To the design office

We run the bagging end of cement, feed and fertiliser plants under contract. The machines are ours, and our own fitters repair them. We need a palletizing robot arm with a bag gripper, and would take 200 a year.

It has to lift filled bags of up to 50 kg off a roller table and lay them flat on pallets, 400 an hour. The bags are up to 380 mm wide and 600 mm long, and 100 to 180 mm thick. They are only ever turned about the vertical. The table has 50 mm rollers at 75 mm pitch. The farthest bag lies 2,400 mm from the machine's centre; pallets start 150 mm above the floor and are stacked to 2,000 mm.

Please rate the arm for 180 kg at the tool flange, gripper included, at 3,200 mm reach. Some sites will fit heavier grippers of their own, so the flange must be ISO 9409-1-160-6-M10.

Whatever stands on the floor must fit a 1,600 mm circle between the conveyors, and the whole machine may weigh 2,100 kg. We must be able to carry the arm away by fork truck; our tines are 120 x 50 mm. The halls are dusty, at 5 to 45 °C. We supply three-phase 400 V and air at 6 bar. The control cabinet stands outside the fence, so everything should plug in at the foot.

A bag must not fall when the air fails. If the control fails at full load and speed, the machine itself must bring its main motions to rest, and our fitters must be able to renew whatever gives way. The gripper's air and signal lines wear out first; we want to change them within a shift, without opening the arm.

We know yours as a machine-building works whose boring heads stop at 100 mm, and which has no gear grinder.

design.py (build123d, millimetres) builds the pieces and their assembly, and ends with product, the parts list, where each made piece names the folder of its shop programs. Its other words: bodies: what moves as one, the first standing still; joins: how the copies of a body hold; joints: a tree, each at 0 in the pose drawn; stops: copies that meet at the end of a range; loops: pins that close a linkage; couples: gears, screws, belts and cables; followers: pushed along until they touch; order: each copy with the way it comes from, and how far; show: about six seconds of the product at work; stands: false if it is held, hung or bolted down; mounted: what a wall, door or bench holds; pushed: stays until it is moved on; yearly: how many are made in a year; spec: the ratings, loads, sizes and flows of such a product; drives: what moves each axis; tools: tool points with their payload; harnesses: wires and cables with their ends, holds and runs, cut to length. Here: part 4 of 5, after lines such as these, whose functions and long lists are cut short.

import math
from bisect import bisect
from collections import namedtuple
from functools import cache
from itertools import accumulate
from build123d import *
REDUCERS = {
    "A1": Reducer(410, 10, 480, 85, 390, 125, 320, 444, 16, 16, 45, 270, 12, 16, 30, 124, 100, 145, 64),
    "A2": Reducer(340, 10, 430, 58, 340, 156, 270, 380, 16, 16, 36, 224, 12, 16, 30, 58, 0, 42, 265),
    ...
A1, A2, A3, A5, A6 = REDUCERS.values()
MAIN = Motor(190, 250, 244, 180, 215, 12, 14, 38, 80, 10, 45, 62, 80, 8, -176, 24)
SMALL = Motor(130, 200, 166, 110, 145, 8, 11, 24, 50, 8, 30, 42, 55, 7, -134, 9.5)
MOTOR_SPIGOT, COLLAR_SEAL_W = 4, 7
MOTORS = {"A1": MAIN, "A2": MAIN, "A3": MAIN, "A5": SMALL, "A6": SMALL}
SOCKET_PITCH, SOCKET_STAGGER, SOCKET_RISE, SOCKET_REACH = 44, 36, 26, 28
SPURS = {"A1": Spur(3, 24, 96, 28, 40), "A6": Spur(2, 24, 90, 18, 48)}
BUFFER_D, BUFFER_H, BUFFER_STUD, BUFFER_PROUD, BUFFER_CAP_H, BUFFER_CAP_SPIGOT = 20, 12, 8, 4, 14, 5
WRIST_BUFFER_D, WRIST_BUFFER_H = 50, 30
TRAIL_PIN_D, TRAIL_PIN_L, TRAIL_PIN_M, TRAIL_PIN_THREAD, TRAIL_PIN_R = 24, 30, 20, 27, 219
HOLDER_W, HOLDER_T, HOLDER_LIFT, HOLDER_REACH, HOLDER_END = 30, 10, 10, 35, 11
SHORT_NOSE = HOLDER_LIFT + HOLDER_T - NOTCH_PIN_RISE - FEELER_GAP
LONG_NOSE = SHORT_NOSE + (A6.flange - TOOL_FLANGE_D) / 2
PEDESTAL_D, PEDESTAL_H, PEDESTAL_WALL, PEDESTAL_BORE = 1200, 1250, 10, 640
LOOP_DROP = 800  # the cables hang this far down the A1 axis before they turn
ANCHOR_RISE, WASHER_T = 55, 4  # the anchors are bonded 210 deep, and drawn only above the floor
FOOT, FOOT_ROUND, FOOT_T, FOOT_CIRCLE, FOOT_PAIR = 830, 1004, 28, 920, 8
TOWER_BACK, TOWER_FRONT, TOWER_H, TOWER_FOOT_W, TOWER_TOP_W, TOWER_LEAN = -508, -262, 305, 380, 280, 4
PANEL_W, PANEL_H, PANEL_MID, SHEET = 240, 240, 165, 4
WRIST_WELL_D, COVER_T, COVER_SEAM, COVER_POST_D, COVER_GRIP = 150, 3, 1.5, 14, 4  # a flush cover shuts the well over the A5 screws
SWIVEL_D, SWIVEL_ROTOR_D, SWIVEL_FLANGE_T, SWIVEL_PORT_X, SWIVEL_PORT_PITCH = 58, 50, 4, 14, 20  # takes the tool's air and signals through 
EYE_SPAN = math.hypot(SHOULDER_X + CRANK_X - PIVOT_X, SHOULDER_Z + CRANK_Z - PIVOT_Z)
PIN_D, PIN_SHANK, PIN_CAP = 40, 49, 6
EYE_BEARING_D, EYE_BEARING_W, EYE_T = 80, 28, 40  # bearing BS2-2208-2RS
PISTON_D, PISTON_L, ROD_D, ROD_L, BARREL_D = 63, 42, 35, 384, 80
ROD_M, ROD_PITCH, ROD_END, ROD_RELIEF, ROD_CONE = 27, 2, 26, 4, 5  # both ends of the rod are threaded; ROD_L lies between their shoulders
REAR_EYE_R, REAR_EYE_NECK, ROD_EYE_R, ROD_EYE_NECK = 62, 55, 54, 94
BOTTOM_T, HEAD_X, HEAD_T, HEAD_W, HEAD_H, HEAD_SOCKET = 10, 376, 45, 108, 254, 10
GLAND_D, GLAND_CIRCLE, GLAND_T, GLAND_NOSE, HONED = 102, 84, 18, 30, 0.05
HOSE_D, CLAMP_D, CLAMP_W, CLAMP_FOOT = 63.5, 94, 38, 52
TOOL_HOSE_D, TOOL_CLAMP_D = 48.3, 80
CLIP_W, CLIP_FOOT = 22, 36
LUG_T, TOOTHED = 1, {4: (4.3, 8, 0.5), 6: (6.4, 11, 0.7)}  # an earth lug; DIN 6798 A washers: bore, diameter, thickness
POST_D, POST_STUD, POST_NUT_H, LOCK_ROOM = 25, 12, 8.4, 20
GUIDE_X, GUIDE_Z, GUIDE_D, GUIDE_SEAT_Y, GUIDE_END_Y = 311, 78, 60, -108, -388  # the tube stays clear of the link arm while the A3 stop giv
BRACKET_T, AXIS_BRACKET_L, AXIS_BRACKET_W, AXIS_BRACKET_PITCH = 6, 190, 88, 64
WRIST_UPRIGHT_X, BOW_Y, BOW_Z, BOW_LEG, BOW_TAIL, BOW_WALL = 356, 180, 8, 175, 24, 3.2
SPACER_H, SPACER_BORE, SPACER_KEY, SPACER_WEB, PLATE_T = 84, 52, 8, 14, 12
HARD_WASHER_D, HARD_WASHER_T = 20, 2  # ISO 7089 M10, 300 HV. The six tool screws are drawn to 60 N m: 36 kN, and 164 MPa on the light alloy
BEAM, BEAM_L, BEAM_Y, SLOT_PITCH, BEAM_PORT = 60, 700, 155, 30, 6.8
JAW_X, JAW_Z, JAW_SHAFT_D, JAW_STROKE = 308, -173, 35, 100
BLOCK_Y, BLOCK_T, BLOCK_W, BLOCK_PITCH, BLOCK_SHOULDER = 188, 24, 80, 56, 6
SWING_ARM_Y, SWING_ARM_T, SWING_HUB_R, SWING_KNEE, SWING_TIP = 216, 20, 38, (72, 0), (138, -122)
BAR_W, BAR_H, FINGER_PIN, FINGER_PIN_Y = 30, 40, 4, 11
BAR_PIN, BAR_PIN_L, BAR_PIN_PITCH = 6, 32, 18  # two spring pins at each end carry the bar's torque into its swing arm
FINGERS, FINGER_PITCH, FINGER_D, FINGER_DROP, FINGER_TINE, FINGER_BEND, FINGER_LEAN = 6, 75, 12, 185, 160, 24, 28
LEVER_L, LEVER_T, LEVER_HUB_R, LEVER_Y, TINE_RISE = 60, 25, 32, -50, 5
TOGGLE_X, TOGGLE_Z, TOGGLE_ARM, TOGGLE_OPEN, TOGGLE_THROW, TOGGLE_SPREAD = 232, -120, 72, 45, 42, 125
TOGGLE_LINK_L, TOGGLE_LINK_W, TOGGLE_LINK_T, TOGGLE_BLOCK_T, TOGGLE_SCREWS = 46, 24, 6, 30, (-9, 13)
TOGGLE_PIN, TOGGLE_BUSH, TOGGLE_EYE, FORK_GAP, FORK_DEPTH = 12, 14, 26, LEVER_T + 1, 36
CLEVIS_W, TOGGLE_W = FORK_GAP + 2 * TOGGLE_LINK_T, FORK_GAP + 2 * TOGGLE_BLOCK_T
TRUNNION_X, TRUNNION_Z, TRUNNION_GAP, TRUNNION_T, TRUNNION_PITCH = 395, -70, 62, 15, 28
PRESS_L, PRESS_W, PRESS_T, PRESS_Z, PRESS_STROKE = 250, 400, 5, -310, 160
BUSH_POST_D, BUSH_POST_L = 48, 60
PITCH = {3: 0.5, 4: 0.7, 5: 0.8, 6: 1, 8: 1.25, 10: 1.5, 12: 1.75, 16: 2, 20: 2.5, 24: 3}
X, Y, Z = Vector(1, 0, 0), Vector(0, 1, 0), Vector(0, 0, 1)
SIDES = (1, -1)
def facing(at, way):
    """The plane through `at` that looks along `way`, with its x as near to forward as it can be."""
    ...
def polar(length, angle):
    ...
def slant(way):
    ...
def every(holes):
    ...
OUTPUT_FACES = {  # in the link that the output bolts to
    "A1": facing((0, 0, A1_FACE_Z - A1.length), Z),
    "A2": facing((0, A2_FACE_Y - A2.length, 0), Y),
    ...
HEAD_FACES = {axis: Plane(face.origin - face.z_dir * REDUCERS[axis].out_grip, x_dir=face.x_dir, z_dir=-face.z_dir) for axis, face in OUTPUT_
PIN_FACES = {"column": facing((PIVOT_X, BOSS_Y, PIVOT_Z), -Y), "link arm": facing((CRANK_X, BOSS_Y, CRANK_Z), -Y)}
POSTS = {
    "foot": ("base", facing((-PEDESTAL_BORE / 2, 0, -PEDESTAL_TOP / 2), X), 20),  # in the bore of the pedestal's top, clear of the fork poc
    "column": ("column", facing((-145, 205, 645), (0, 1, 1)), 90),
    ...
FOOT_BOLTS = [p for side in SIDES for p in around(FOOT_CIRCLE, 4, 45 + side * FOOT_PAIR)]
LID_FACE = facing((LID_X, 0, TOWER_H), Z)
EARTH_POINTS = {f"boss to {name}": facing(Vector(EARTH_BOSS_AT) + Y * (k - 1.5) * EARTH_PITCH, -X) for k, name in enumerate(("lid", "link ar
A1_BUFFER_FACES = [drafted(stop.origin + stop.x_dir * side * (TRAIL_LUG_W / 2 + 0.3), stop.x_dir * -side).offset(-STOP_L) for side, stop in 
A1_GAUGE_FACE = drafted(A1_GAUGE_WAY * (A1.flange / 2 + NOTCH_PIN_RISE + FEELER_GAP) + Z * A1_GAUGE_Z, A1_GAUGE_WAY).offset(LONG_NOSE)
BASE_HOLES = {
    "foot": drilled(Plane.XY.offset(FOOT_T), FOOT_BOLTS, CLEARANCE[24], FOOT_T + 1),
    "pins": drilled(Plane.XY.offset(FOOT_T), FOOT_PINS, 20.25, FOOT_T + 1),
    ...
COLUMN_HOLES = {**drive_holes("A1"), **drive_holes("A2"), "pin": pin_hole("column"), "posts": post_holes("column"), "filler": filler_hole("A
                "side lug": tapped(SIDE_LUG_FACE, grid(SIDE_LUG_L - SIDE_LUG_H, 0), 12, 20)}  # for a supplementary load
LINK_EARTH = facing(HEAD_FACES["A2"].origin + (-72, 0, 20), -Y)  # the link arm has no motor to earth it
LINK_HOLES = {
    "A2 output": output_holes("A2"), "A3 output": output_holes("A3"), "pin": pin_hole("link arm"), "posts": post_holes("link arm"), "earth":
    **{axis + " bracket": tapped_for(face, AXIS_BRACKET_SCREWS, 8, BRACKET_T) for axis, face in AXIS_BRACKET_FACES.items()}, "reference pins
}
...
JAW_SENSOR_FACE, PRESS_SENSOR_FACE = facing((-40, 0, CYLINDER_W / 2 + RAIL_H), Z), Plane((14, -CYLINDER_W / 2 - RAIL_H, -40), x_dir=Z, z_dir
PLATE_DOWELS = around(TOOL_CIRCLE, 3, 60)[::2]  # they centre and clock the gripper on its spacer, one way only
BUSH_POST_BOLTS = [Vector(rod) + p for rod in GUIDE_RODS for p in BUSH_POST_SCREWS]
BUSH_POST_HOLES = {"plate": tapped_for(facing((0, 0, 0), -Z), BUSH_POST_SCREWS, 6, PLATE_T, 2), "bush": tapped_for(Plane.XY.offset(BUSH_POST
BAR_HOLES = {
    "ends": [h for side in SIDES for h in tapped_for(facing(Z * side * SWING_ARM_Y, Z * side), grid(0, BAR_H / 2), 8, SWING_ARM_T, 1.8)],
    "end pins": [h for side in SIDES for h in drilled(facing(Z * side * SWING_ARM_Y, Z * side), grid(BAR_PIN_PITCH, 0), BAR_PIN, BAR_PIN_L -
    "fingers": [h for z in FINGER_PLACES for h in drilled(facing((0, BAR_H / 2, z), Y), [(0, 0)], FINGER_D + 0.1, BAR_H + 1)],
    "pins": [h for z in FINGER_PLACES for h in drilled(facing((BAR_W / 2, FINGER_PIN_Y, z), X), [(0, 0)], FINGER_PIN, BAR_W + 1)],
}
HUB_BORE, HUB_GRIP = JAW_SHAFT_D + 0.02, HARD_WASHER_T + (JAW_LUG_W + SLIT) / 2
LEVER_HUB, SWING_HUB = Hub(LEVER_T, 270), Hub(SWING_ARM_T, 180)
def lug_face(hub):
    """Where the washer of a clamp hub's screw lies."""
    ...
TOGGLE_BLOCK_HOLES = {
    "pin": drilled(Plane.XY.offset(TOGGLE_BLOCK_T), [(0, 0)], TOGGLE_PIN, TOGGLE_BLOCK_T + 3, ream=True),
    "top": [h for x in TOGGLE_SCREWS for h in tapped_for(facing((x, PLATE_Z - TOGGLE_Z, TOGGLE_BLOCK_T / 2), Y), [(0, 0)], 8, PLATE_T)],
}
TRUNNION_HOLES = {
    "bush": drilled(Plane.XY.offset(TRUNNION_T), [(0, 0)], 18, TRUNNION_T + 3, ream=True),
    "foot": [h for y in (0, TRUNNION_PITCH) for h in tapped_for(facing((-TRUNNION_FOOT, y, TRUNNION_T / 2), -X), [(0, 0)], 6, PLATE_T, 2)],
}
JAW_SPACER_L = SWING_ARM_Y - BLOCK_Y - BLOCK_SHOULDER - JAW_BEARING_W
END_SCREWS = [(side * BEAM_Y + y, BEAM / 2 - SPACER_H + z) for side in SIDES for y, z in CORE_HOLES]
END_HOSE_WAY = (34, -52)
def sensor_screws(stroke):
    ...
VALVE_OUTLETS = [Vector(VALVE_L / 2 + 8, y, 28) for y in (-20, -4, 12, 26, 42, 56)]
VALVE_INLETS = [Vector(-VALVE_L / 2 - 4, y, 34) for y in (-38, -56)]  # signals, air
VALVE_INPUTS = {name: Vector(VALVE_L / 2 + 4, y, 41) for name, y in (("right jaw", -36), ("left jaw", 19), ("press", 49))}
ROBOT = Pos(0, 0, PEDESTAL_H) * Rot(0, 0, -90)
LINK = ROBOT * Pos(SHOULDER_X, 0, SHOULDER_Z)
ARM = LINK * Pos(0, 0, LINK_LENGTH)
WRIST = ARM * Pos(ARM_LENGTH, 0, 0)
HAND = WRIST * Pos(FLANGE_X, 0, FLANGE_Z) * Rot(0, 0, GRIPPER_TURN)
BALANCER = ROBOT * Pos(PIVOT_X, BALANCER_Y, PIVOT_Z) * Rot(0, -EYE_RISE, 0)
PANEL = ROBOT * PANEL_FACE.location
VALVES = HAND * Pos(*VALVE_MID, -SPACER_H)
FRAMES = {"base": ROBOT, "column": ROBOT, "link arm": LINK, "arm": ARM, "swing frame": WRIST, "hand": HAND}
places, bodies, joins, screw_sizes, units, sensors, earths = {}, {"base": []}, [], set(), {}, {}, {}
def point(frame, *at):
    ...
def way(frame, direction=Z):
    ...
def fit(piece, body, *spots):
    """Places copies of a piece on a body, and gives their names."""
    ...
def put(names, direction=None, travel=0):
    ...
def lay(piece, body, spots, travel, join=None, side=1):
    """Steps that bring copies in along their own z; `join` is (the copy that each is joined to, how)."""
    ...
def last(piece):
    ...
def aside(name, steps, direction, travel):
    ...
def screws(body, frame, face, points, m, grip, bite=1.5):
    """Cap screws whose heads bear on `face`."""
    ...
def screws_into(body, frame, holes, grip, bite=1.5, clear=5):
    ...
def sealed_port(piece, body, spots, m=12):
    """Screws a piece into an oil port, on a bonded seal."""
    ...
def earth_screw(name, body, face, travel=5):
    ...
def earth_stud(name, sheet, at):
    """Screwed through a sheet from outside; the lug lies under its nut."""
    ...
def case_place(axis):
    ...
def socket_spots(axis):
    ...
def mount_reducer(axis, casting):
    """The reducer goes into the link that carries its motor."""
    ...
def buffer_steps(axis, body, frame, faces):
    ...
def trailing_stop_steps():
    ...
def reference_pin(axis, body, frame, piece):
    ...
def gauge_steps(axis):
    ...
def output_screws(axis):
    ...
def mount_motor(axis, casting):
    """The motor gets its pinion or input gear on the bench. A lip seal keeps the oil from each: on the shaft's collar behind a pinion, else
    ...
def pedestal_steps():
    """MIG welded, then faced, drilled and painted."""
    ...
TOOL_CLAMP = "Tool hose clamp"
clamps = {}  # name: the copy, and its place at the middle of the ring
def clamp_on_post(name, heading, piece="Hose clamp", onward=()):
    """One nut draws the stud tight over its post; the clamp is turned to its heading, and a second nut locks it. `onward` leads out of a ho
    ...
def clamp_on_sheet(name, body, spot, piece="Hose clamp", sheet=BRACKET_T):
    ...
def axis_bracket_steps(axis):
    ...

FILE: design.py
def turntable_steps():
    """Column, A1 reducer and base frame are bolted together upside down, then set on the pedestal."""
    column = [put(fit("Rotating column", "column", ROBOT)), *mount_reducer("A1", "Rotating column-1"), *reference_pin("A1", "column", case_place("A1"), "A1 reducer case-1"), *trailing_stop_steps()]
    base = [put(fit("Base frame", "base", ROBOT)), *lay("A1 tube seal", "base", [ROBOT * OUTPUT_FACES["A1"].offset(-12).location], 30, ("Base frame-1", "press")),
            *buffer_steps("A1", "base", ROBOT, A1_BUFFER_FACES)]
    (top, _), (_, bottom) = tube_grounds("A1")
    mouths = [case_place("A1") * facing(Z * z, out).location for z, out in ((top, -Z), (bottom, Z))]
    whole = [*column, *aside("base frame", base, -Z, 160), *output_screws("A1"), *lay("Tube bush", "column", mouths, 30, ("A1 cable tube-1", "press")),
             *lay("Long gauge cartridge", "base", [ROBOT * A1_GAUGE_FACE.location], LONG_NOSE + 2)]
    bolts = [ROBOT * Pos(x, y, FOOT_T) for x, y in FOOT_BOLTS]
    return [*clamp_on_post("foot", -Z, "Trunk clip"), *aside("turntable", whole, Z, 60), *lay("Foot washer", "base", bolts, 20), *lay("Foot bolt", "base", [spot * Pos(0, 0, WASHER_T) for spot in bolts], 70),
            *clamp_on_post("well", X, "Trunk clip", [Z * 20, way(ROBOT, -Y) * 50, Z * 450]), *clamp_on_post("conduit", (1, 1.3, 4), onward=[way(ROBOT, -X) * 25, Z * 300]),
            *clamp_on_post("shoulder", -Y), *clamp_on_post("column", (-2.3, 1, -1)), *mount_motor("A1", "Rotating column-1")]


def arm_steps():
    right = way(ROBOT, -Y)
    shoulder = [*mount_reducer("A2", "Rotating column-1"), put(fit("Link arm", "link arm", LINK), right, 200), *output_screws("A2"), *mount_motor("A2", "Rotating column-1"),
                *reference_pin("A2", "link arm", LINK, "Link arm-1"), *reference_pin("A3", "link arm", LINK, "Link arm-1"), *gauge_steps("A2")]
    guide = ARM * GUIDE_FACE.location
    arm = [put(fit("Arm", "arm", ARM)), *mount_reducer("A3", "Arm-1"), *mount_motor("A3", "Arm-1"), *lay("Guide tube", "arm", [guide], 60, ("Arm-1", "glue")),
           *lay("Hose cuff", "arm", [guide * Pos(0, 0, GUIDE_L)], 30, ("Guide tube-1", "clamp")),
           *clamp_on_post("arm rear", X, TOOL_CLAMP), *clamp_on_post("arm cable", X, "Cable clip"), *clamp_on_post("arm front", X, TOOL_CLAMP)]
    clamps["cuff"] = ("Hose cuff-1", guide * Plane(Z * (GUIDE_L + 14), x_dir=-Z, z_dir=X).location)
    rise = POSTS["link high"][1].origin - POSTS["link low"][1].origin
    return [*shoulder, *aside("arm", arm, -right, 450), *output_screws("A3"), *gauge_steps("A3"), *reference_pin("A5", "arm", ARM, "Arm-1"),
            *earth_screw("link arm", "link arm", LINK_EARTH), *axis_bracket_steps("A2"), *axis_bracket_steps("A3"),
            *(step for name, piece in (("interface", "Interface"), ("link low", TOOL_CLAMP), ("link high", TOOL_CLAMP)) for step in clamp_on_post(name, (rise.X, 0, rise.Z), piece))]


def wrist_steps():
    on, top = "swing frame", WRIST * HOUSING_FACE.location
    steps = [put(fit("Swing frame", on, WRIST)), *mount_reducer("A5", "Swing frame-1"), *mount_reducer("A6", "Swing frame-1")]
    flange = [put(fit("Tool flange", "hand", HAND)), *lay("A6 tube seal", "hand", [HAND * Pos(0, 0, 12)], 30, ("Tool flange-1", "press")), *reference_pin("A6", "hand", HAND, "Tool flange-1")]
    steps += [*aside("tool flange", flange, -Z, 40), *output_screws("A6"), *gauge_steps("A6"), *mount_motor("A5", "Swing frame-1"), *mount_motor("A6", "Swing frame-1")]
    swivel = fit("Swivel stator", on, WRIST * SWIVEL_FACE.location) + fit("Swivel rotor", "hand", HAND)
    steps += [put(swivel, Z, 230), *screws_into(on, WRIST, SWING_HOLES["swivel"], SWIVEL_FLANGE_T)]
    (y0, z0), (y1, z1) = BOW_CLAMPS
    bracket = [put(fit("Wrist bracket", on, top)), *clamp_on_sheet("bow end", on, top * Plane((WRIST_UPRIGHT_X, y0, z0), x_dir=-Z, z_dir=-X).location, "Bow clamp"),
               *clamp_on_sheet("bow start", on, top * Plane((WRIST_UPRIGHT_X + BRACKET_T, y1, z1), x_dir=Z, z_dir=X).location, "Bow clamp")]
    bracket += lay("Wrist bow", on, [WRIST * Plane((WRIST_UPRIGHT_X - CLAMP_FOOT, 0, BOW_Z), x_dir=BOW_SPAN, z_dir=Z).location], 60)
    for collar, middle in map(clamps.pop, ("bow start", "bow end")):
        joins.append([collar, "Wrist bow-1", "clamp"])
        bracket += screws(on, middle * Pos(0, 0, -CLAMP_FOOT), PINCH_FACE, [(0, 0)], 5, PINCH_GRIP, 2.5)
        bracket += lay("Bow bush", on, [facing(middle.position - Z * BOW_TAIL, -Z).location], 14, ("Wrist bow-1", "press"))
    side = WRIST * STRAP_FACE.location
    strap = [put(fit("Wrist strap", on, side)), *clamp_on_sheet("wrist ring", on, side * Plane(Z * RING_Z, x_dir=-Y.rotate(Axis.X, -RING_TILT), z_dir=-X).location, TOOL_CLAMP),
             *clamp_on_sheet("wrist cable", on, side * Pos(*STRAP_CLIP, BRACKET_T) * Rot(0, 0, -56), "Cable clip")]
    steps += [*aside("wrist bracket", bracket, Z, 260), *screws_into(on, WRIST, SWING_HOLES["bracket"], BRACKET_T), *aside("wrist strap", strap, Z, 260), *screws_into(on, WRIST, SWING_HOLES["strap"], BRACKET_T)]
    return [*aside("wrist", steps, way(ROBOT, Y), 320), *output_screws("A5"), *gauge_steps("A5"),
            *lay("Wrist cover", "arm", [ARM * HEAD_FACES["A5"].location], 110), *screws_into("arm", ARM, ARM_HOLES["cover"], COVER_GRIP, clear=90)]


def balancer_steps():
    def along(x):
        return BALANCER * Plane(X * x, x_dir=Z, z_dir=X).location

    def bearing(link, body, eye):
        spot = FRAMES[link] * PIN_FACES[link].offset(COLLAR).location
        rings = fit("Eye bearing outer ring", body, spot) + fit("Eye bearing inner ring", link, spot)
        joins.append([rings[0], eye, "press"])
        return [put(rings, way(spot), 40), *lay("Eye circlip", body, [spot * Pos(0, 0, (EYE_BEARING_W - EYE_T) / 2)], 20, (eye, "snap"))]
    on, rod, head, rod_x = "balancer", "balancer rod", along(HEAD_X), EYE_SPAN - ROD_EYE_NECK - ROD_L
    gland, piston, forward = along(HEAD_X + HEAD_T), along(rod_x - ROD_END), way(head)

    def packed(piece, body, spot, grooves):
        return [put(fit(piece, body, spot)), *(step for ring, seats in grooves.items() for groove in seats for step in lay(ring, body, [spot * Pos(0, 0, groove.z)], 50, side=-1))]

    def ports(holes):
        return [head * facing(h.at, -h.along).location for h in holes]

    def gland_screw(hole):
        """It comes in from the side, behind the rod's eye."""
        (step,) = screws_into(on, head, [hole], GLAND_T)
        return {"put": step["put"], "path": [forward * step["travel"], way(head, (hole.at.X, hole.at.Y))]}
    ram = [put(fit("Piston rod", rod, along(rod_x))), *aside("gland", packed("Gland", on, gland, GLAND_GROOVES), -forward, ROD_L), *aside("piston", packed("Piston", rod, piston, PISTON_GROOVES), -forward, 50),
           put(fit("Rod eye", rod, BALANCER * Plane((EYE_SPAN, EYE_T / 2, 0), x_dir=-X, z_dir=-Y).location), forward, 30)]
    steps = [put(fit("Rear eye", on, BALANCER * facing(Y * EYE_T / 2, -Y).location)), *lay("Cylinder bottom", on, [along(REAR_EYE_NECK)], 20, ("Rear eye-1", "weld")),
             *lay("Cylinder barrel", on, [along(BARREL_X)], 20, ("Cylinder bottom-1", "weld")), *lay("Cylinder head", on, [head], 30, ("Cylinder barrel-1", "weld")),
             *aside("ram", ram, forward, ROD_L - 30), *map(gland_screw, HEAD_HOLES["gland"]), *lay("Breather", on, [along(BARREL_X) * BREATHER_FACE.location], 10),
             *sealed_port("Accumulator", on, ports(HEAD_HOLES["vessels"]), 18)]
    for piece, spot in zip(("Blanking plug", "Fill coupling", "Pressure gauge", "Burst plug"), ports(HEAD_HOLES["oil ways"] + HEAD_HOLES["gauge"] + HEAD_HOLES["burst disc"])):
        steps += sealed_port(piece, on, [spot])
    steps += bearing("column", on, "Rear eye-1") + bearing("link arm", rod, "Rod eye-1")
    pins, caps = [], []
    for link, holes in (("column", COLUMN_HOLES), ("link arm", LINK_HOLES)):
        spot = FRAMES[link] * PIN_FACES[link].location
        pins += lay("Pivot pin", link, [spot], 50)
        caps += lay("Pivot cap", link, [spot * Pos(0, 0, COLLAR + EYE_BEARING_W)], 20) + screws_into(link, FRAMES[link], holes["pin"], PIN_SHANK + 2 + COLLAR + EYE_BEARING_W + PIN_CAP)
    return [*pins, *aside("counterbalance", steps, way(ROBOT, -Y), 320), *caps]


def panel_steps():
    outside, board = PANEL * PANEL_OUTSIDE.location, PANEL * Pos(0, BOARD_Y, -BOARD_LIFT) * Rot(0, 180, 0)
    steps = [put(fit("Connector panel", "base", PANEL)), *lay("Power inlet", "base", [outside * Pos(POWER_INLET)], 30), *screws_into("base", PANEL, PANEL_HOLES["power"], 4, 1)]
    for piece, (at, m) in ROUND_INLETS.items():
        steps += lay(piece, "base", [outside * Pos(at)], 20) + lay(f"Lock nut M{m}", "base", [PANEL * facing(at, -Z).location], 20)
    steps += [*earth_stud("panel", PANEL, EARTH_STUD), *lay("Board spacer", "base", [board * Pos(x, y, -BOARD_LIFT) for x, y in BOARD_SCREWS], 10),
              *lay("Resolver board", "base", [board], 20), *screws("base", board, Plane.XY.offset(BOARD_T), BOARD_SCREWS, 3, BOARD_T)]
    hood = board * Pos(0, 0, GASKET_SET - BOARD_LIFT)
    steps += [*lay("Hood gasket", "base", [board * Pos(0, 0, -BOARD_LIFT)], 40), *lay("Board hood", "base", [hood], 50),
              *lay("Toothed washer M4", "base", [outside * Pos(x, y + BOARD_Y) for x, y in HOOD_SCREWS], 5), *screws_into("base", hood, HOOD_HOLES["rim"], HOOD_GRIP),
              *lay("Board socket", "base", [hood * Pos(x, y, HOOD_H) for x, y in BOARD_SOCKETS], 15)]
    bonds = [step for name, face in {**EARTH_POINTS, "pedestal": PEDESTAL_EARTH}.items() for step in earth_screw(name, "base", face, TOWER_H + 10)]
    return bonds + aside("panel", steps, way(PANEL), 80) + screws_into("base", ROBOT, BASE_HOLES["panel"], SHEET)


def lid_steps():
    lid = ROBOT * LID_FACE.location
    return aside("lid", [put(fit("Housing lid", "base", lid)), *earth_stud("lid", lid, LID_STUD)], Z, 20) + screws_into("base", ROBOT, BASE_HOLES["lid"], SHEET)


def jaw_plane(side, y, x=JAW_X, z=JAW_Z, thick=0):
    """x outward and y up; a plate of that thickness has its middle at y."""
    return HAND * Plane((side * x, y, z), x_dir=X * side, z_dir=Y * -side).offset(-thick / 2).location


JAWS = {1: "right jaw", -1: "left jaw"}


def clevis_pin(side, body, at, piece="Clevis pin", grip=CLEVIS_W):
    """A headed pin through one joint of the toggle, and its clip."""
    pin = HAND * Plane((side * at.X, LEVER_Y - grip / 2, at.Y), x_dir=Z if at.Y < PLATE_Z else -Z, z_dir=Y).location
    steps = [*lay(piece, body, [pin], grip + 6, side=-1), put(fit("Pin clip", body, pin * Pos(0, 0, grip + 0.3)), way(pin, -X), 20)]
    joins.append([last("Pin clip"), last(piece), "snap"])
    return steps


def hub_screw(jaw, piece, spot, hub):
    """Draws a slit hub shut on the jaw's shaft."""
    seat = spot * lug_face(hub).location
    joins.append([last(piece), last("Jaw shaft"), "clamp"])
    return lay("Hard washer", jaw, [seat], 10) + screws(jaw, seat, Plane.XY.offset(HARD_WASHER_T), [(0, 0)], 10, HUB_GRIP, 2)

def toggle_steps(side):
    """Crank, blocks and links are pinned together on the bench, and go up through the side plate along the crank's arm."""
    crank, link = (f"{JAWS[side]} {part}" for part in ("crank", "link"))
    spot = jaw_plane(side, LEVER_Y, TOGGLE_X, TOGGLE_Z, LEVER_T)
    steps = [put(fit("Toggle crank", crank, spot)), *lay("Lever bush", crank, [spot * Pos(eye) for eye in TOGGLE_EYES], 30, (last("Toggle crank"), "press"))]
    blocks = [jaw_plane(side, y, TOGGLE_X, TOGGLE_Z, TOGGLE_BLOCK_T) for y in TOGGLE_YS]
    for sign, block in zip(SIDES, blocks):
        plate = jaw_plane(side, LEVER_Y + sign * (FORK_GAP + TOGGLE_LINK_T) / 2, KNEE.X, KNEE.Y, TOGGLE_LINK_T) * Rot(0, 0, slant(JAW_AT + LEVER_TIP - KNEE))
        steps += [put(fit("Toggle block", "hand", block) + fit("Toggle link", link, plate), way(HAND, Y * sign), 20)]
    steps += clevis_pin(side, "hand", TOGGLE_AT, "Toggle pin", TOGGLE_W) + clevis_pin(side, link, KNEE)
    return aside(JAWS[side] + " toggle", steps, way(spot, -polar(1, TOGGLE_OPEN)), 75) + [step for block in blocks for step in screws_into("hand", block, TOGGLE_BLOCK_HOLES["top"], PLATE_T)]


def jaw_steps(side):
    jaw, across = JAWS[side], way(HAND, Y)
    shaft = HAND * Plane((side * JAW_X, 0, JAW_Z), x_dir=X * side, z_dir=Y).location
    lever, bar = jaw_plane(side, LEVER_Y, thick=LEVER_T), jaw_plane(side, 0) * Pos(SWING_TIP) * Rot(0, 0, FINGER_LEAN)

    def end(sign, y):
        return HAND * Plane((side * JAW_X, sign * y, JAW_Z), x_dir=X * -sign, z_dir=Y * sign).location

    def key(piece, y):
        return put(fit(piece, jaw, shaft * Pos(0, 0, y)), way(shaft, X), 10)
    fingers = fit("Finger", jaw, *(bar * Pos(0, 0, z) for z in FINGER_PLACES))
    pins = fit("Finger pin", jaw, *(bar * facing((-BAR_W / 2, FINGER_PIN_Y, z), X).location for z in FINGER_PLACES))
    rake = [put(fit("Finger bar", jaw, bar)), put(fingers, way(bar, -Y), 70), put(pins, way(bar, X), 35)]
    joins.extend([pin, other, "press"] for pin, finger in zip(pins, fingers) for other in (finger, last("Finger bar")))
    bushed = [put(fit("Jaw lever", jaw, lever)), *lay("Lever bush", jaw, [lever * Pos(LEVER_TIP)], 20, (last("Jaw lever"), "press"))]
    steps = [put(fit("Jaw shaft", jaw, shaft)), key("Lever key", LEVER_Y), *aside(jaw + " lever", bushed, -across, 220), *hub_screw(jaw, "Jaw lever", lever, LEVER_HUB)]
    arms = {}
    for sign in SIDES:
        steps += lay("Bearing block", "hand", [end(sign, BLOCK_Y)], 60)
        seat = end(sign, BLOCK_Y + BLOCK_SHOULDER)
        rings = fit("Jaw bearing outer ring", "hand", seat) + fit("Jaw bearing inner ring", jaw, seat)
        joins.extend([[rings[0], last("Bearing block"), "press"], [rings[1], last("Jaw shaft"), "press"]])  # the inner ring has a transition fit on the h6 shaft
        steps += [put(rings, across * sign, 50), *lay("Jaw circlip", "hand", [end(sign, BLOCK_Y)], 50, (last("Bearing block"), "snap")),
                  *lay("Jaw spacer", jaw, [end(sign, SWING_ARM_Y - JAW_SPACER_L)], 40), key("Key", sign * KEY_PLACES[-1]),
                  put(fit("Swing arm", jaw, jaw_plane(side, sign * KEY_PLACES[-1], thick=SWING_ARM_T)), across * sign, 30),
                  *lay("Jaw cap", jaw, [end(sign, SHAFT_END)], 10), *screws(jaw, end(sign, SHAFT_END), Plane.XY.offset(5), [(0, 0)], 8, 5),
                  *hub_screw(jaw, "Swing arm", places["Swing arm"][-1], SWING_HUB)]
        arms[sign] = last("Swing arm")
    steps += aside(jaw + " fingers", rake, way(bar, -Y), 80) + screws_into(jaw, bar, BAR_HOLES["ends"], SWING_ARM_T, 1.8)
    for sign, arm in arms.items():
        spots = [jaw_plane(side, sign * (SHAFT_END - BAR_PIN_L / 2), thick=BAR_PIN_L) * Pos(p) * Rot(0, 0, FINGER_LEAN + 90) for p in BAR_PINS]
        steps += lay("Bar pin", jaw, spots, BAR_PIN_L + 5, (arm, "press"), -side * sign)
        joins.extend([pin, last("Finger bar"), "press"] for pin in steps[-1]["put"])
    return aside(jaw, steps, -Z, 80) + screws("hand", HAND, Plane.XY.offset(-SPACER_H), [(side * x, y) for x, y in BLOCK_SCREWS], 10, PLATE_T) + clevis_pin(side, jaw + " link", JAW_AT + LEVER_TIP)


def sensed(unit, piece, body, spot, stroke):
    """A cylinder gets its position sensor on the bench."""
    steps = [put(units[unit]), *lay(piece, body, [spot], 10), *screws(body, spot, Plane.XY.offset(SENSOR_H), sensor_screws(stroke), 3, SENSOR_H)]
    sensors[unit] = (last(piece), spot)
    return steps


def cylinder_place(side):
    along = Vector(side * CLEVIS.X, 0, CLEVIS.Y).normalized()
    return HAND * Plane((side * TRUNNION_X, LEVER_Y, TRUNNION_Z), x_dir=along, z_dir=along.cross(Y)).location


def jaw_cylinder_steps(side):
    jaw, spot, plate = JAWS[side], cylinder_place(side), HAND * Plane.YZ.offset(side * (BEAM_L + PLATE_T) / 2 - PLATE_T / 2).location
    units[jaw] = fit("Jaw cylinder", jaw + " cylinder", spot) + fit("Jaw cylinder rod", jaw + " rod", spot)
    steps, feet = sensed(jaw, "Jaw sensor", jaw + " cylinder", spot * JAW_SENSOR_FACE.location, JAW_STROKE), []
    for sign, y in zip(SIDES, TRUNNION_YS):
        block = jaw_plane(side, y, TRUNNION_X, TRUNNION_Z, TRUNNION_T)
        bushed = [put(fit("Trunnion block", "hand", block)), *lay("Trunnion bush", "hand", [block], 20, (last("Trunnion block"), "press"))]
        steps += aside(last("Trunnion block").lower(), bushed, way(HAND, Y * sign), 40)
        feet += screws_into("hand", block, TRUNNION_HOLES["foot"], PLATE_T, 2)
    steps += [put(fit("End plate", "hand", plate), way(HAND, X * -side), 160), *feet]
    return [*aside(jaw + " drive", steps, way(HAND, X * side), 160), *screws("hand", plate, facing(Z * PLATE_T * (side > 0), Z * side), [(y, side * z) for y, z in END_SCREWS], 8, PLATE_T),
            *clevis_pin(side, jaw + " rod", TRUNNION_AT + CLEVIS)]


def gripper_steps():
    on, plates, under = "hand", HAND * Pos(0, 0, PLATE_Z), facing(Z * PLATE_Z, -Z)
    side_screws = [(side * x, y) for side in SIDES for x, y in SIDE_SCREWS]
    steps = [put(fit("Centre plate", on, plates))]
    for name, at in AIR_CLIPS.items():
        steps += clamp_on_sheet(name, on, plates * facing(at, -Z).location, AIR_CLIP_PIECES[name], PLATE_T)
    for sign in SIDES:
        nuts = [HAND * Pos(x, y, SLOT_LIP - SPACER_H) for x, y in CENTRE_SCREWS + VALVE_PLATE_SCREWS + side_screws if y * sign > 0]
        beam = [put(fit("Beam", on, HAND * Pos(0, sign * BEAM_Y, BEAM / 2 - SPACER_H))), put(fit("Slot nut", on, *nuts), way(HAND, X), BEAM_L)]
        steps += aside(last("Beam").lower(), beam, Z, 20)
    steps += screws(on, HAND, under, CENTRE_SCREWS, 8, PLATE_T, 1)
    steps += [put(fit("Valve plate", on, plates) + fit("Side plate", on, plates, plates * Pos(0, 0, PLATE_T) * Rot(0, 180, 0)), -Z, 20), *screws(on, HAND, under, VALVE_PLATE_SCREWS + side_screws, 8, PLATE_T, 1)]
    units["press"] = fit("Press cylinder", on, plates) + fit("Press cylinder rod", "press", plates)
    steps += aside("press cylinder", sensed("press", "Press sensor", on, plates * PRESS_SENSOR_FACE.location, PRESS_STROKE), -Z, 20)
    for spot in (HAND * under.location * Pos(p) for p in GUIDE_RODS):
        post = [put(fit("Bush post", on, spot)), *lay("Linear bush", on, [spot * Pos(0, 0, BUSH_POST_L)], 20), *screws_into(on, spot, BUSH_POST_HOLES["bush"], 6)]
        steps += aside(last("Bush post").lower(), post, -Z, 20)
    steps += screws(on, HAND, Plane.XY.offset(-SPACER_H), PRESS_SCREWS + BUSH_POST_BOLTS, 6, PLATE_T, 2)
    press = HAND * Pos(0, 0, PRESS_Z)
    pad = [put(fit("Press plate", "press", press)), *lay("Guide rod", "press", [press * Pos(x, y, PRESS_T) for x, y in GUIDE_RODS], 20), *lay("Button screw", "press", [press * facing(p, -Z).location for p in GUIDE_RODS], 20)]
    for side in SIDES:
        steps += toggle_steps(side) + jaw_steps(side) + jaw_cylinder_steps(side)
    steps += [*lay("Valve terminal", on, [VALVES], 70), *screws(on, HAND, under, [(x, -y) for x, y in VALVE_SCREWS], 8, PLATE_T)]
    return [*lay("Tool dowel", on, [HAND * Pos(*TOOL_DOWEL[0], -10)], 20, ("Tool flange-1", "press"), -1), *lay("Gripper spacer", on, [HAND], 80, side=-1),
            *lay("Tool dowel", on, [HAND * Pos(x, y, -SPACER_H - 10) for x, y in PLATE_DOWELS], 20, ("Gripper spacer-1", "press"), -1), *aside("gripper", steps, -Z, 120),
            *lay("Hard washer", on, [HAND * under.location * Pos(p) for p in TOOL_SCREWS], 20), *screws_into(on, HAND, TOOL_FLANGE_HOLES["tool"], HARD_WASHER_T - PLATE_Z, clear=300),
            *aside("press plate", pad, -Z, 240), *lay("Button screw", "press", [press * TOOL_FACE.location], 20)]


order = [*pedestal_steps(), *turntable_steps(), *arm_steps(), *wrist_steps(), *balancer_steps(), *gripper_steps(), *panel_steps(), *lid_steps()]


# ---------------------------------------------------------------- wiring
#
# The robot works behind a fence. The cabinet stands apart, and its cables plug into the connector panel. Its stop button takes the torque off all five
# drives on two channels and drops the brakes; the toggles keep the jaws shut, with air or without.
#   400 V, 14 A to each of A1 to A3, 7 A to A5 and A6: one servo drive each, by the power inlet and the motor's power cable;
#     the bundle bears all five rated currents at once, and each cable alone its motor's standstill current, 20 or 10 A;
#     the inlet's contacts bear 40 A without end, and the peaks of up to 52 A last under a second
#   24 V, 1.2 A to each brake: the drive's brake output, by two more cores of the same cable
#   24 V, 0.5 A, and RS-485: by the data socket to the resolver board, which fuses it at 0.75 A and makes 15, 5 and 3.3 V of it
#   resolvers and winding sensors: J1 to J5 of that board, by the motor's resolver cable
#   24 V, 0.2 A to three valves; 24 V, 0.2 A and CANopen to their bus node, which reads the pressure switch and three position sensors:
#     by the signal socket, the tool cable, the interface on the link arm, the dress pack and the swivel in A6
#   air at 6 bar: by the air inlet and 8 mm hoses along the same way to the valve terminal, and from there by 6 mm hoses
# In the hollow A1 the cables lie in a loose braid, and fill under a third of the bore. From the conduit's clamp on the column they hang 1,400 straight down
# the axis into the pedestal, and come up in a bight to the clip in its top: 185 degrees twist that stretch by 132 a metre, of the 141 that the thickest bears.
# Earth comes by the two PE terminals of the inlet's frame, to the panel's stud and to a boss in the base frame; lid, pedestal and link arm each have a wire
# from that boss, and the other links their motors' PE cores. Every lug has a screw of its own, on a toothed washer and a spot that is left bare of paint.

RESOLVER_PLUGS, DATA_PLUG = {axis: f"J{k + 1}" for k, axis in enumerate(MOTORS)}, "J6"
DATA_NETS = ("+24V", "GND", "BUS_A", "BUS_B")
TOOL_NETS = ("NODE_24V", "NODE_0V", "VALVE_24V", "VALVE_0V", "CAN_H", "CAN_L")
COLOURS = ("white", "brown", "green", "yellow", "grey", "pink", "blue", "red")  # DIN 47100: each two in turn are one twisted pair
CONDUIT, TOOL_CONDUIT = "grey conduit 48", "grey conduit 36"
EARTH_WIRE = "4 mm2 green-yellow"


def resolver_nets(axis):
    """Each winding has a pair of its own. The screen goes to the plugs' shells."""
    return (*(f"{winding}_{axis}{pole}" for winding in ("REF", "SIN", "COS") for pole in "+-"), f"KTY_{axis}", "GND")


def led(frame, *points):
    return [point(frame, p) for p in points]


def end(on, by, frame, at, out, **more):
    return {"on": on, "by": by, "at": point(frame, at), "out": way(frame, out), **more}


def inlet_end(piece, by):
    """A panel socket is wired once its lock nut is on."""
    return end("Connector panel-1", by, PANEL, (*ROUND_INLETS[piece][0], -10), -Z, drawn=piece + "-1", fitted_in_place=True)


def board_end(k, plug):
    """On the socket J1 to J6 of the resolver board, where it stands out of the hood."""
    return end("Resolver board-1", plug, places["Resolver board"][0], (*BOARD_SOCKETS[k], BOARD_T + INSERT_H), Z, keyed="numbered sleeve")


def signal_cable(kind, start, finish, nets, amps):
    return {"kind": kind, "from": start, "to": finish, "cores": [[net, str(k + 1), str(k + 1), COLOURS[k], amps] for k, net in enumerate(nets)]}


def motor_cable(axis):
    """Phases and earth come from the motor's own module of the inlet, and the brake's pair, of 1.5 mm2, from the last module."""
    size, amps = (4, 14) if MOTORS[axis] is MAIN else (1.5, 7)
    place = list(MOTORS).index(axis)
    own, brake = 4 * place, 4 * len(MOTORS) + 2 * place
    cores = [("U", own + 1, "black", amps), ("V", own + 2, "brown", amps), ("PE", own + 4, "green-yellow", 0),
             ("BRAKE+", brake + 1, "red 1.5 mm2", 1.2), ("BRAKE-", brake + 2, "blue 1.5 mm2", 1.2), ("W", own + 3, "grey", amps)]
    return {"kind": f"6x{size} screened torsion robot cable", "from": "power", "to": f"{axis} power",
            "cores": [[net if net == "PE" else f"{axis}_{net}", str(pin), str(k + 1), colour, load] for k, (net, pin, colour, load) in enumerate(cores)]}


def tool_lines(start, finish):
    """The tool's cable and air hose, each between the ends that are named for it."""
    return [signal_cable("6x0.25 screened twisted-pair torsion robot cable", start + " signals", finish + " signals", TOOL_NETS, 0.2), {"kind": "PU hose 8x6", "d": 8, "from": start + " air", "to": finish + " air"}]


def tool_ends(name, on, frame, ports, out, plug="M12 8"):
    return {f"{name} {use}": end(on, by, frame, port, out) for use, by, port in zip(("signals", "air"), (plug, "fitting"), ports)}


def interface_ends(side):
    return tool_ends("interface", "Interface-1", places["Interface"][0], [port + X * side * INTERFACE_L / 2 for port in INTERFACE_PORTS], X * side)


def held(names):
    return {name: {"by": clamps[name][0], "at": clamps[name][1].position, "along": way(clamps[name][1], X)} for name in names}


def covered(cover, *via):
    return {"via": list(via), "cover": cover}


def earth_end(name, out):
    on, spot = earths[name]
    return {"on": on, "by": "ring M6", "at": spot.position, "out": way(ROBOT, out), "row": way(spot)}


def earth_strap(name, after, outs, length, *via):
    """From the boss in the base frame."""
    ends = {at: earth_end(at, out) for at, out in zip((f"boss to {name}", name), outs)}
    return {"name": f"{name.capitalize()} earth", "after": after, "ends": ends, "runs": [[f"boss to {name}", length, *led(ROBOT, *via), name]], "wires": [["PE", f"boss to {name}.1", f"{name}.1", EARTH_WIRE]]}


LOOP_R = (PEDESTAL_BORE / 2 - POSTS["foot"][2] - CLIP_FOOT) / 2
BIGHT = [Vector(-LOOP_R, 0, -LOOP_DROP) - X.rotate(Axis.Y, -angle) * LOOP_R for angle in range(0, 181, 45)]
cable_set = {
    "name": "Cable set", "after": "@panel",
    "ends": {
        "power": end("Connector panel-1", "heavy-duty 32", PANEL, (*POWER_INLET, -14), -Z, drawn="Power inlet-1", row=way(PANEL, X), amps=40),
        "earth": earth_end("panel", -Y), "base earth": earth_end("boss to inlet", -Z), "link bond": earth_end("boss to link arm", -Z), "link earth": earth_end("link arm", X),
        "panel signals": inlet_end("Signal socket", "M12 8"),
        "panel air": end("Air inlet-1", "fitting", PANEL, (*ROUND_INLETS["Air inlet"][0], -10), -Z),
        **interface_ends(-1),
        **{f"{axis} input": board_end(k, "M12 8") for k, axis in enumerate(RESOLVER_PLUGS)},
        **{f"{axis} {use}": end(socket, plug, spot, (SOCKET_REACH, 0, SOCKET_RISE), X, keyed="numbered sleeve")
           for axis in MOTORS for use, plug, socket, spot in zip(("power", "resolver"), ("M23 6", "M23 12"), units[axis]["sockets"], socket_spots(axis))},
    },
    "holds": {**held(("foot", "conduit", "column", "well", "shoulder", "A2 axis", "A3 axis", "cuff", "arm cable", "wrist cable")),
              "elbow": {"at": point(ARM, GUIDE_X, GUIDE_SEAT_Y + 15, GUIDE_Z), "along": way(ARM, Y)}},
    "runs": [
        covered("braid", "power", 285, "foot"),
        ["power", 170, *led(PANEL, (-10, -62, -55), (45, -36, -25)), "earth"],
        ["power", 285, "base earth"],
        ["link bond", 265, "foot"],
        *([f"panel {use}", length, "foot"] for use, length in (("signals", 315), ("air", 300))),
        *([f"{axis} input", length, "foot"] for axis, length in zip(MOTORS, (290, 280, 280, 280, 280))),
        covered("grey braid", "foot", 2620, *led(ROBOT, *BIGHT, (0, 0, 200), (0, 0, 440)), "conduit"),
        covered(CONDUIT, "conduit", 455, "column"),
        covered("grey braid", "column", 590, *led(ROBOT, (-265, 330, 675), (-305, 265, 590), (-245, 180, 548), (-140, 155, 500)), "well"),
        ["well", 338, *led(ROBOT, (68, 150, 565)), "A1 power"],
        ["well", 435, *led(ROBOT, (80, 165, 580), (0, 130, 680)), "A1 resolver"],
        ["well", 366, *led(ROBOT, (140, 85, 525)), "A2 power"],
        ["well", 345, *led(ROBOT, (150, 125, 555)), "A2 resolver"],
        covered("braid", "well", 395, *led(ROBOT, (55, 130, 486), (90, 20, 494)), "shoulder"),
        covered(CONDUIT, "shoulder", 1040, *led(ROBOT, (85, -400, 494), (215, -650, 583)), "A2 axis"),
        ["A2 axis", 198, point(LINK, -28, -215, 12), "link earth"],
        covered("braid", "A2 axis", 1515, *led(LINK, (0, -250, 90), (0, -295, 700), (0, -300, 1150), (0, -312, 1260)), "A3 axis"),
        covered(CONDUIT, "A3 axis", 830, *led(ARM, (-45, -560, 30), (85, -685, 88), (260, -595, 92)), "cuff"),
        covered("braid", "cuff", 311, "elbow"),
        ["elbow", 660, *led(ARM, (220, -10, 15), (0, -40, -85), (-102, -15, -45), (-121, 60, -22)), "A3 power"],
        ["elbow", 670, *led(ARM, (230, -20, 65), (0, -35, 85), (-105, -10, 45), (-121, 60, 22)), "A3 resolver"],
        covered("grey braid", "elbow", 871, *led(ARM, (410, -10, 45), (650, -70, 5), (826, -130, -3), (906, -178, -10), (996, -222, -28)), "arm cable"),
        covered("grey braid", "arm cable", 470, *led(WRIST, (60, -265, -60)), "wrist cable"),
        ["wrist cable", 233, "A6 power"],
        ["wrist cable", 220, "A6 resolver"],
        ["wrist cable", 425, *led(WRIST, (205, -30, -62), (195, 80, -52), (186, 160, -70)), "A5 power"],
        ["wrist cable", 485, *led(WRIST, (195, -30, -55), (182, 80, -40), (160, 210, -70)), "A5 resolver"],
        *(["A2 axis", length, *led(LINK, (-5, -285, 55), (-20, -370, 115), (x, -470, 205)), f"interface {use}"] for use, length, x in (("signals", 450, -65), ("air", 480, -40))),
    ],
    "wires": [["PE", "power.32", "earth.1", EARTH_WIRE], ["PE", "power.31", "base earth.1", EARTH_WIRE], ["PE", "link bond.1", "link earth.1", EARTH_WIRE]],
    "cables": [
        *map(motor_cable, MOTORS),
        *(signal_cable("8x0.25 screened twisted-pair torsion robot cable", f"{axis} input", f"{axis} resolver", resolver_nets(axis), 0.05) for axis in MOTORS),
        *tool_lines("panel", "interface"),
    ],
}
BOW_WAY = ((365, -140, -85), (378, 20, -102), (400, 140, -85), (414, 180, -10), (414, 180, 183), (398, 154, 257), (359, 90, 288), (320, 26, 257), (304, 0, 183))
dress_pack = {
    "name": "Dress pack",
    "ends": interface_ends(1) | tool_ends("swivel", "Swivel stator-1", WRIST * SWIVEL_FACE.location, SWIVEL_INLETS, Z),
    "holds": {**held(("link low", "link high", "arm rear", "arm front", "wrist ring")), "bow": {"at": point(WRIST, WRIST_UPRIGHT_X - CLAMP_FOOT, 0, 100), "along": -Z}},
    "runs": [
        ["interface signals", 185, "link low"],
        ["interface air", 226, "link low"],
        covered(TOOL_CONDUIT, "link low", 530, "link high"),
        covered("grey braid", "link high", 900, *led(ARM, (95, -455, -20), (170, -380, 70), (250, -320, 0), (380, -285, -10)), "arm rear"),
        covered(TOOL_CONDUIT, "arm rear", 475, "arm front"),
        covered(TOOL_CONDUIT, "arm front", 565, *led(WRIST, (-50, -295, 25), (60, -320, -40), (175, -275, -90)), "wrist ring"),
        covered("grey braid", "wrist ring", 1140, *led(WRIST, *BOW_WAY), "bow"),
        ["bow", 168, "swivel signals"],
        ["bow", 208, "swivel air"],
    ],
    "cables": tool_lines("interface", "swivel"),
}
swivel_ends = tool_ends("swivel", "Swivel rotor-1", HAND, SWIVEL_OUTLETS, X, "lead") | tool_ends("valve", "Valve terminal-1", VALVES, VALVE_INLETS, -X)
swivel_ends["swivel air"]["after"] = "Swivel rotor-1"
swivel_leads = [{"name": f"Gripper {use}", "ends": {name: swivel_ends[name] for name in (line["from"], line["to"])}, "runs": [[line["from"], length, line["to"]]], "cables": [line]}
                for use, length, line in zip(("signals", "air"), (125, 165), tool_lines("swivel", "valve"))]
data_lead = {
    "name": "Data lead", "after": "Board socket-1",
    "ends": {"socket": inlet_end("Data socket", "M17 4"), "board": board_end(-1, "M12 4")},
    "runs": [["socket", 255, *led(PANEL, (-48, -40, -100), (-60, -5, -150), (-70, 30, -110)), "board"]],
    "cables": [signal_cable("4x0.25 screened twisted-pair cable", "socket", "board", DATA_NETS, 0.5)],
}


def cylinder_lines(name, ports, runs, holds=(), leads=()):
    """`ports` gives the cylinder's end for each outlet of the valve terminal; `leads` names the cylinders whose sensors' leads go along."""
    ends = {f"outlet {k}": end("Valve terminal-1", "fitting", VALVES, VALVE_OUTLETS[k], X) for k in ports} | {f"port {k}": port for k, port in ports.items()}
    cables = [{"kind": "PU hose 6x4", "d": 6, "from": f"outlet {k}", "to": f"port {k}"} for k in ports]
    for unit in leads:
        sensor, spot = sensors[unit]
        ends |= {f"{unit} sensor": end(sensor, "lead", spot, Z * SENSOR_H / 2, X), f"{unit} input": end("Valve terminal-1", "M8 3", VALVES, VALVE_INPUTS[unit], X, keyed="numbered sleeve")}
        cores = (("NODE_24V", "1", "brown"), ("NODE_0V", "3", "blue"), (unit.split()[0].upper() + "_POSITION", "4", "black"))
        cables.append({"kind": "3x0.14 cable", "from": f"{unit} sensor", "to": f"{unit} input", "cores": [[net, pin, pin, colour, 0.03] for net, pin, colour in cores]})
    return {"name": name, "ends": ends, "holds": held(holds), "runs": runs, "cables": cables}


def jaw_port(side, k):
    return end(units[JAWS[side]][0], "fitting", cylinder_place(side), (JAW_PORTS[k], PORT_RISE, 0), Y)


def press_port(k):
    return end("Press cylinder-1", "fitting", HAND, (PORT_RISE, 0, PLATE_Z + PRESS_PORTS[k]), X)


def to_jaw(side, k):
    """Through the end plate, and round to the port."""
    y, z = END_HOSE_WAY[0] + 12 * k - 6, END_HOSE_WAY[1]
    return led(HAND, (side * (BEAM_L + PLATE_T) / 2, y, z), (side * (TRUNNION_X - JAW_PORTS[k] - 22), y - 2, z - 10))


def to_jaw_sensor(side):
    y, z = END_HOSE_WAY
    return led(HAND, (side * (BEAM_L + PLATE_T) / 2, y, z + 10), (side * (TRUNNION_X - 5), y - 15, z + 32), (side * (TRUNNION_X - 5), LEVER_Y + 15, z + 36))


harnesses = [
    cable_set, data_lead, dress_pack, *swivel_leads,
    earth_strap("pedestal", "@panel", (-Z, X), 275, (-300, 75, 110)), earth_strap("lid", "@panel", (-Z, -X), 300, (-330, -85, 180), (-400, -90, 230)),
    cylinder_lines("Right jaw, opening", {0: jaw_port(1, 0)}, [["outlet 0", 245, *to_jaw(1, 0), "port 0"]]),
    cylinder_lines("Right jaw, shutting", {1: jaw_port(1, 1)}, [["outlet 1", 395, *to_jaw(1, 1), "port 1"]]),
    cylinder_lines("Right jaw, sensor", {}, [["right jaw input", 380, *to_jaw_sensor(1), "right jaw sensor"]], leads=["right jaw"]),
    cylinder_lines("Left jaw and press", {2: jaw_port(-1, 0), 3: jaw_port(-1, 1), 4: press_port(0), 5: press_port(1)}, [
        *([f"outlet {k}", 230, point(HAND, AIR_WAY_X, VALVE_MID[1] + VALVE_OUTLETS[k].Y, PLATE_Z), "near"] for k in range(2, 6)),
        *([f"{unit} input", 260, point(HAND, AIR_WAY_X + 16, VALVE_MID[1] + VALVE_INPUTS[unit].Y, PLATE_Z), "near"] for unit in ("left jaw", "press")),
        ["near", 110, "port 4"],
        ["near", 215, "port 5"],
        covered("ties", "near", 223, "far"),
        ["near", 178, "press sensor"],
        *(["far", length, point(HAND, -AIR_WAY_X, 44 + 12 * k, PLATE_Z), *to_jaw(-1, k), f"port {k + 2}"] for k, length in enumerate((375, 520))),
        ["far", 440, point(HAND, -AIR_WAY_X, 68, PLATE_Z), *to_jaw_sensor(-1), "left jaw sensor"],
    ], AIR_CLIPS, ["left jaw", "press"]),
]

# ---------------------------------------------------------------- the list of pieces

ORANGE, FOOT_GREY, MOTOR_GREY, PALE = "#f7920c paint", "#55565a paint", "#5f6166 paint", "#cfd0d2 paint"
IRON, CAST_ALLOY, STEEL, S355, ALLOY = "ductile iron", "aluminium A356", "mild steel S235", "structural steel S355", "aluminium 6061-T6"
CAST_TEMPER = "T6 to ASTM B26: 10 h at 540 C, water quench, 4 h at 155 C; 165 MPa yield on a test bar of each melt"  # the foundry treats the A356 before it is machined
HARD_RUBBER = "rubber PU 93 Shore A"
POST_LENGTHS = sorted({height - LOCK_ROOM for _, _, height in POSTS.values()} - {0})
MADE = [
    (STEEL, "#4c4f50 paint", ["Floor ring", "Pedestal shell", "Pedestal top", "Gusset"]),
    (IRON, FOOT_GREY, ["Base frame"]),
    (STEEL, FOOT_GREY, ["Connector panel", "Housing lid"]),
    (IRON, ORANGE, ["Rotating column", "Link arm"]),
    (CAST_ALLOY, ORANGE, ["Arm", "Swing frame"]),
    ("case-hardening steel 16MnCr5", "steel", ["A1 pinion", "A1 centre wheel", "A6 pinion", "A6 centre wheel"]),
    ("wear steel 450 HB", FOOT_GREY, ["Trailing stop"]),
    ("steel C45", "blackened steel", ["A1 cable tube", "A6 cable tube", "A1 pinion cap", "A6 pinion cap", "Gauge holder", "Tool flange", "Pivot cap"]),
    ("alloy steel 42CrMo4", "blackened steel", ["Pivot pin", "Reference pin"]),
    ("alloy steel 42CrMo4", ORANGE, ["Buffer cap"]),
    (STEEL, ORANGE, ["Crush tube"]),
    (S355, MOTOR_GREY, ["Rear eye", "Rod eye", "Cylinder bottom", "Cylinder barrel", "Cylinder head"]),
    ("steel C45", "blackened steel", ["Piston", "Gland"]),
    ("hardened shaft steel", "chrome", ["Piston rod", "Guide rod", "Jaw shaft"]),
    (ALLOY, "aluminium", ["Guide tube", *(f"Post {length}" for length in POST_LENGTHS), "Gripper spacer", "Centre plate", "Valve plate", "Side plate", "End plate", "Bearing block", "Trunnion block", "Toggle block", "Bush post", "Board hood"]),
    (S355, "black paint", ["Axis bracket", "Wrist strap"]),
    (S355, PALE, ["Wrist bracket"]),
    ("aluminium 6063-T6", "#56679a paint", ["Beam"]),
    (ALLOY, "#7c0d14 paint", ["Swing arm"]),
    (ALLOY, FOOT_GREY, ["Finger bar", "Press plate"]),
    ("aluminium 6063-T6", MOTOR_GREY, ["Wrist bow"]),
    (S355, "zinc steel", ["Jaw lever", "Toggle crank", "Toggle link"]),
    (STEEL, "zinc steel", ["Jaw spacer", "Jaw cap"]),
    ("rubber NBR", "black rubber", ["Hood gasket"]),
    ("ABS", "#f7920c plastic", ["Wrist cover"]),
    ("stainless steel 420", "stainless steel", ["Finger"]),
    ("FR4", "green plastic", ["Resolver board"]),
]


def thread(male, d, start, end, pitch=None):
    return {"male": male, "d": d, "pitch": pitch or PITCH[d], "from": Vector(start), "to": Vector(end)}


def stud(d, length, pitch=None):
    return [thread(True, d, (0, 0, 0), (0, 0, -length), pitch)]


def socket_thread(d, face, depth, pitch=None):
    return thread(False, d, face.origin, face.origin - face.z_dir * depth, pitch)


def rail_threads(face, stroke):
    return [socket_thread(3, face.shift_origin(face.from_local_coords(p)), RAIL_H) for p in sensor_screws(stroke)]


def threads_of(holes):
    return [thread(False, h.m, h.at, h.at + h.along * h.thread, h.pitch) for h in every(holes) if h.m]


def bought(name, finish="steel", material="steel", **more):
    return {"bought": name, "finish": finish, "material": material, **more}


def reducer_pieces(axis):
    gear = REDUCERS[axis]
    name = f"{'hollow ' * bool(gear.tube)}cycloidal reducer {gear.flange} mm, {gear.ratio}:1, with main bearings"
    parts = {f"{axis} {part}": bought(name) for part in ("main bearing", "cycloid disc", "crankshaft", "input gear", *["centre bearing"] * bool(gear.tube))}
    return {**parts, f"{axis} reducer case": bought(name, FOOT_GREY if axis == "A1" else ORANGE, threads=threads_of(case_holes(axis))), f"{axis} output seal": bought(name, "black rubber", "rubber FKM"),
            f"{axis} carrier": bought(name, threads=threads_of(output_threads(gear)))}


def motor_pieces(size, motor, name):
    shares = {"housing": 0.24, "socket": 0.005, "stator": 0.4, "rotor": 0.2, "brake": 0.11, "resolver": 0.01, "bearing": 0.015}
    parts = {f"{size} motor {part}": bought(name, "copper" if part in ("stator", "resolver") else "steel", grams=round(motor.kg * share * 1000)) for part, share in shares.items()}
    for part in ("housing", "socket"):
        parts[f"{size} motor {part}"].update(finish=MOTOR_GREY, material="aluminium")
    parts[f"{size} motor rotor"]["threads"] = threads_of(shaft_thread(motor))
    return parts


def clamp_piece(name, grams, *threads):
    return bought(name, "black plastic", "PA6", grams=grams, threads=[thread(False, 10, (0, 0, 0), (0, 0, POST_STUD + 3)), *threads])


def lip_seal(shaft, d, width):
    return bought(f"radial shaft seal {shaft} x {d} x {width}", "black rubber", "rubber FKM")

JAW_CYLINDER = f"air cylinder 50 x {JAW_STROKE} with front trunnion, clevis, cushions, magnet and sensor rail, 10 bar"
PRESS_CYLINDER = f"compact air cylinder ISO 21287 40 x {PRESS_STROKE} with magnet and sensor rail, 10 bar"
SWIVEL = "rotary union for 8 mm air hose with slip ring, 8 x 2 A, and M12 lead"
pieces = {
    **{name: {"folder": name.lower().replace(" ", "_"), "material": material, "finish": finish} for material, finish, names in MADE for name in names},
    **{name: piece for axis in REDUCERS for name, piece in reducer_pieces(axis).items()},
    **motor_pieces("Main", MAIN, "AC servo motor 400 V 6.9 kW 14 A, 24 N m at standstill, to 5000 rpm, with 24 V brake and resolver"),
    **motor_pieces("Wrist", SMALL, "AC servo motor 400 V 3 kW 7 A, 9.5 N m at standstill, to 6500 rpm, with 24 V brake and resolver"),
    **{f"Screw M{m}x{length}": {"bought": f"ISO4762 M{m}x{length}", "finish": "blackened steel"} for m, length in screw_sizes},
    **{name: {"bought": name.replace("Stud", "ROD"), "material": "alloy steel 42CrMo4", "finish": "zinc steel"} for name in places if name.startswith("Stud")},
    **{f"{axis} pilot O-ring": {"bought": f"ORING {pilot_ring(gear)}x{CORD}", "material": "rubber NBR"} for axis, gear in REDUCERS.items()},
    **{f"{axis} face O-ring": {"bought": f"ORING {face_ring(REDUCERS[axis])}x{CORD}", "material": "rubber NBR"} for axis in SPURS},
    **{f"Bonded seal M{m}": bought(f"bonded sealing washer M{m}, steel with an NBR lip", "zinc steel") for m in BONDED_SEALS},
    "Filler plug": bought("taper plug M12 x 1.5 with vent valve, 0.3 bar", "brass", "brass", threads=stud(12, 8, 1.5)), "Wrist washer": {"bought": "ISO7089 M12"}, "Post nut": {"bought": "ISO4032 M10"},
    "Main input seal": lip_seal(A2.sun, MAIN.seal, MAIN.seal_w), "Wrist input seal": lip_seal(A5.sun, SMALL.seal, SMALL.seal_w),
    **{f"{axis} motor seal": lip_seal(MOTORS[axis].collar, MOTORS[axis].collar_seal, COLLAR_SEAL_W) for axis in SPURS},
    "A1 tube seal": lip_seal(A1.tube, A1.tube + 25, 12), "A6 tube seal": lip_seal(A6.tube, A6.tube + 17, 8),
    "Oil plug": bought("magnetic screw plug DIN 908 M12 x 1.5", threads=stud(12, PORT_STUD, 1.5)),
    **{name: bought(f"mastering gauge cartridge with cap, nose {nose:g}", threads=stud(12, HOLDER_T, 1.5)) for name, nose in (("Gauge cartridge", SHORT_NOSE), ("Long gauge cartridge", LONG_NOSE))},
    **{piece: bought(f"polyurethane buffer {d} x {height} with M8 stud", "black rubber", HARD_RUBBER, threads=stud(8, BUFFER_STUD))
       for piece, d, height in (("Stop buffer", BUFFER_D, BUFFER_H), ("A5 buffer", WRIST_BUFFER_D, WRIST_BUFFER_H))},
    "Stop screw": bought(f"shoulder screw ISO 7379 {TRAIL_PIN_D} x {TRAIL_PIN_L}, M{TRAIL_PIN_M}, 12.9", "blackened steel", threads=[thread(True, TRAIL_PIN_M, Z * -TRAIL_PIN_L, Z * (-TRAIL_PIN_L - TRAIL_PIN_THREAD))]),
    "Floor anchor": bought("resin-bonded anchor rod M24", "zinc steel", threads=stud(24, ANCHOR_RISE)), "Anchor nut": {"bought": "ISO4032 M24"},
    "Foot bolt": {"bought": "ISO4017 M24x60"}, "Foot washer": {"bought": "ISO7089 M24"}, "Foot pin": {"bought": "ISO2338 20x50"},
    "Eye bearing outer ring": bought("sealed spherical roller bearing BS2-2208-2RS, 40 x 80 x 28"), "Eye bearing inner ring": bought("sealed spherical roller bearing BS2-2208-2RS, 40 x 80 x 28"),
    "Eye circlip": bought("circlip DIN 472 80 x 2.5", "blackened steel", "spring steel", flexible=True), "Jaw circlip": bought("circlip DIN 472 55 x 2", "blackened steel", "spring steel", flexible=True),
    "Piston O-ring": {"bought": "ORING 34.5x3", "material": HARD_RUBBER}, "Gland O-ring": {"bought": "ORING 62.6x3", "material": HARD_RUBBER},
    **{piece: bought(name, "blue rubber", HARD_RUBBER) for piece, name in (
        ("Piston step seal", "piston step seal ISO 7425-1 63 x 52 x 4.2, 400 bar"), ("Piston lip seal", "piston lip seal ISO 5597 63 x 53 x 8, 400 bar"),
        ("Rod step seal", "rod step seal 35 x 42.3 x 3.2, 400 bar"), ("Rod lip seal", "rod lip seal 35 x 43 x 6.3, 400 bar"), ("Rod wiper", "lip wiper 35 x 43 x 4"))},
    **{piece: bought(f"slit guide band ISO 10766 5.6 x 1.5 for {d}, bronze-filled PTFE", "brown plastic", "PTFE", flexible=True) for piece, d in (("Piston band", PISTON_D), ("Rod band", ROD_D))},
    "Accumulator": bought("diaphragm accumulator 0.95 l, 330 bar, nitrogen", MOTOR_GREY, threads=stud(18, PORT_STUD, 1.5)),
    "Pressure gauge": bought("pressure gauge 400 bar", MOTOR_GREY, grams=120, threads=stud(12, PORT_STUD, 1.5)),
    "Blanking plug": bought("hydraulic screw plug M12 x 1.5, 400 bar", "zinc steel", threads=stud(12, PORT_STUD, 1.5)),
    "Fill coupling": bought("self-sealing test coupling M12 x 1.5, 630 bar, with cap", "zinc steel", threads=stud(12, PORT_STUD, 1.5)),
    "Burst plug": bought("bursting disc plug M12 x 1.5, 330 bar", "zinc steel", threads=stud(12, PORT_STUD, 1.5)),
    "Breather": bought("sintered breather filter M8 x 1", "brass", "brass", threads=stud(8, 6, 1)),
    "Power inlet": bought("heavy-duty bulkhead socket 24B: five 4-pole modules 690 V 40 A, one 12-pole module 250 V 10 A, two PE terminals", "light grey paint", "aluminium", grams=420),
    **{piece: bought(name, "nickel", "brass", threads=stud(ROUND_INLETS[piece][1], SHEET + 10, 1.5))
       for piece, name in (("Data socket", "M17 panel socket, 4 pins"), ("Signal socket", "M12 panel socket, 8 pins"), ("Air inlet", "bulkhead push-in fitting for 8 mm hose"))},
    "Earth stud": {"bought": "ISO4017 M6x16"}, "Earth nut": {"bought": "ISO4032 M6"}, **{f"Lock nut M{m}": {"bought": f"ISO4035 M{m}x1.5"} for _, m in ROUND_INLETS.values()},
    **{f"Toothed washer M{m}": bought(f"serrated lock washer DIN 6798 A {bore}, drawn flat", "zinc steel", "spring steel") for m, (bore, _, _) in TOOTHED.items()},
    "Board spacer": bought("hexagon spacer M3 x 10, male and female", "brass", "brass", threads=[*stud(3, SHEET), thread(False, 3, Z * BOARD_LIFT, Z * 3)]),
    "Board socket": bought("M12 socket shell for a board insert, M16 x 1.5, with its seals, IP67", "nickel", "brass", threads=stud(16, HOOD_ROOF, 1.5)),
    "Hose clamp": clamp_piece("split holder for corrugated hose 48", 190), "Hose cuff": bought("split hose clip for corrugated hose 48 on a 60 tube", "black plastic", "PA6"),
    TOOL_CLAMP: clamp_piece("split holder for corrugated hose 36", 150), "Interface": clamp_piece("interface holder with M12 feed-through and 8 mm push-in union", 140),
    "Bow clamp": clamp_piece(f"one-screw pipe clamp {TOOL_HOSE_D} with M10 foot", 150, socket_thread(5, PINCH_FACE.offset(-PINCH_GRIP - 1), 15)),
    "Bow bush": bought("push-in edge grommet for 1 1/2 inch pipe", "black rubber", "rubber NBR"), "Tube bush": bought("push-in edge grommet for an 85 bore", "black rubber", "rubber NBR"),
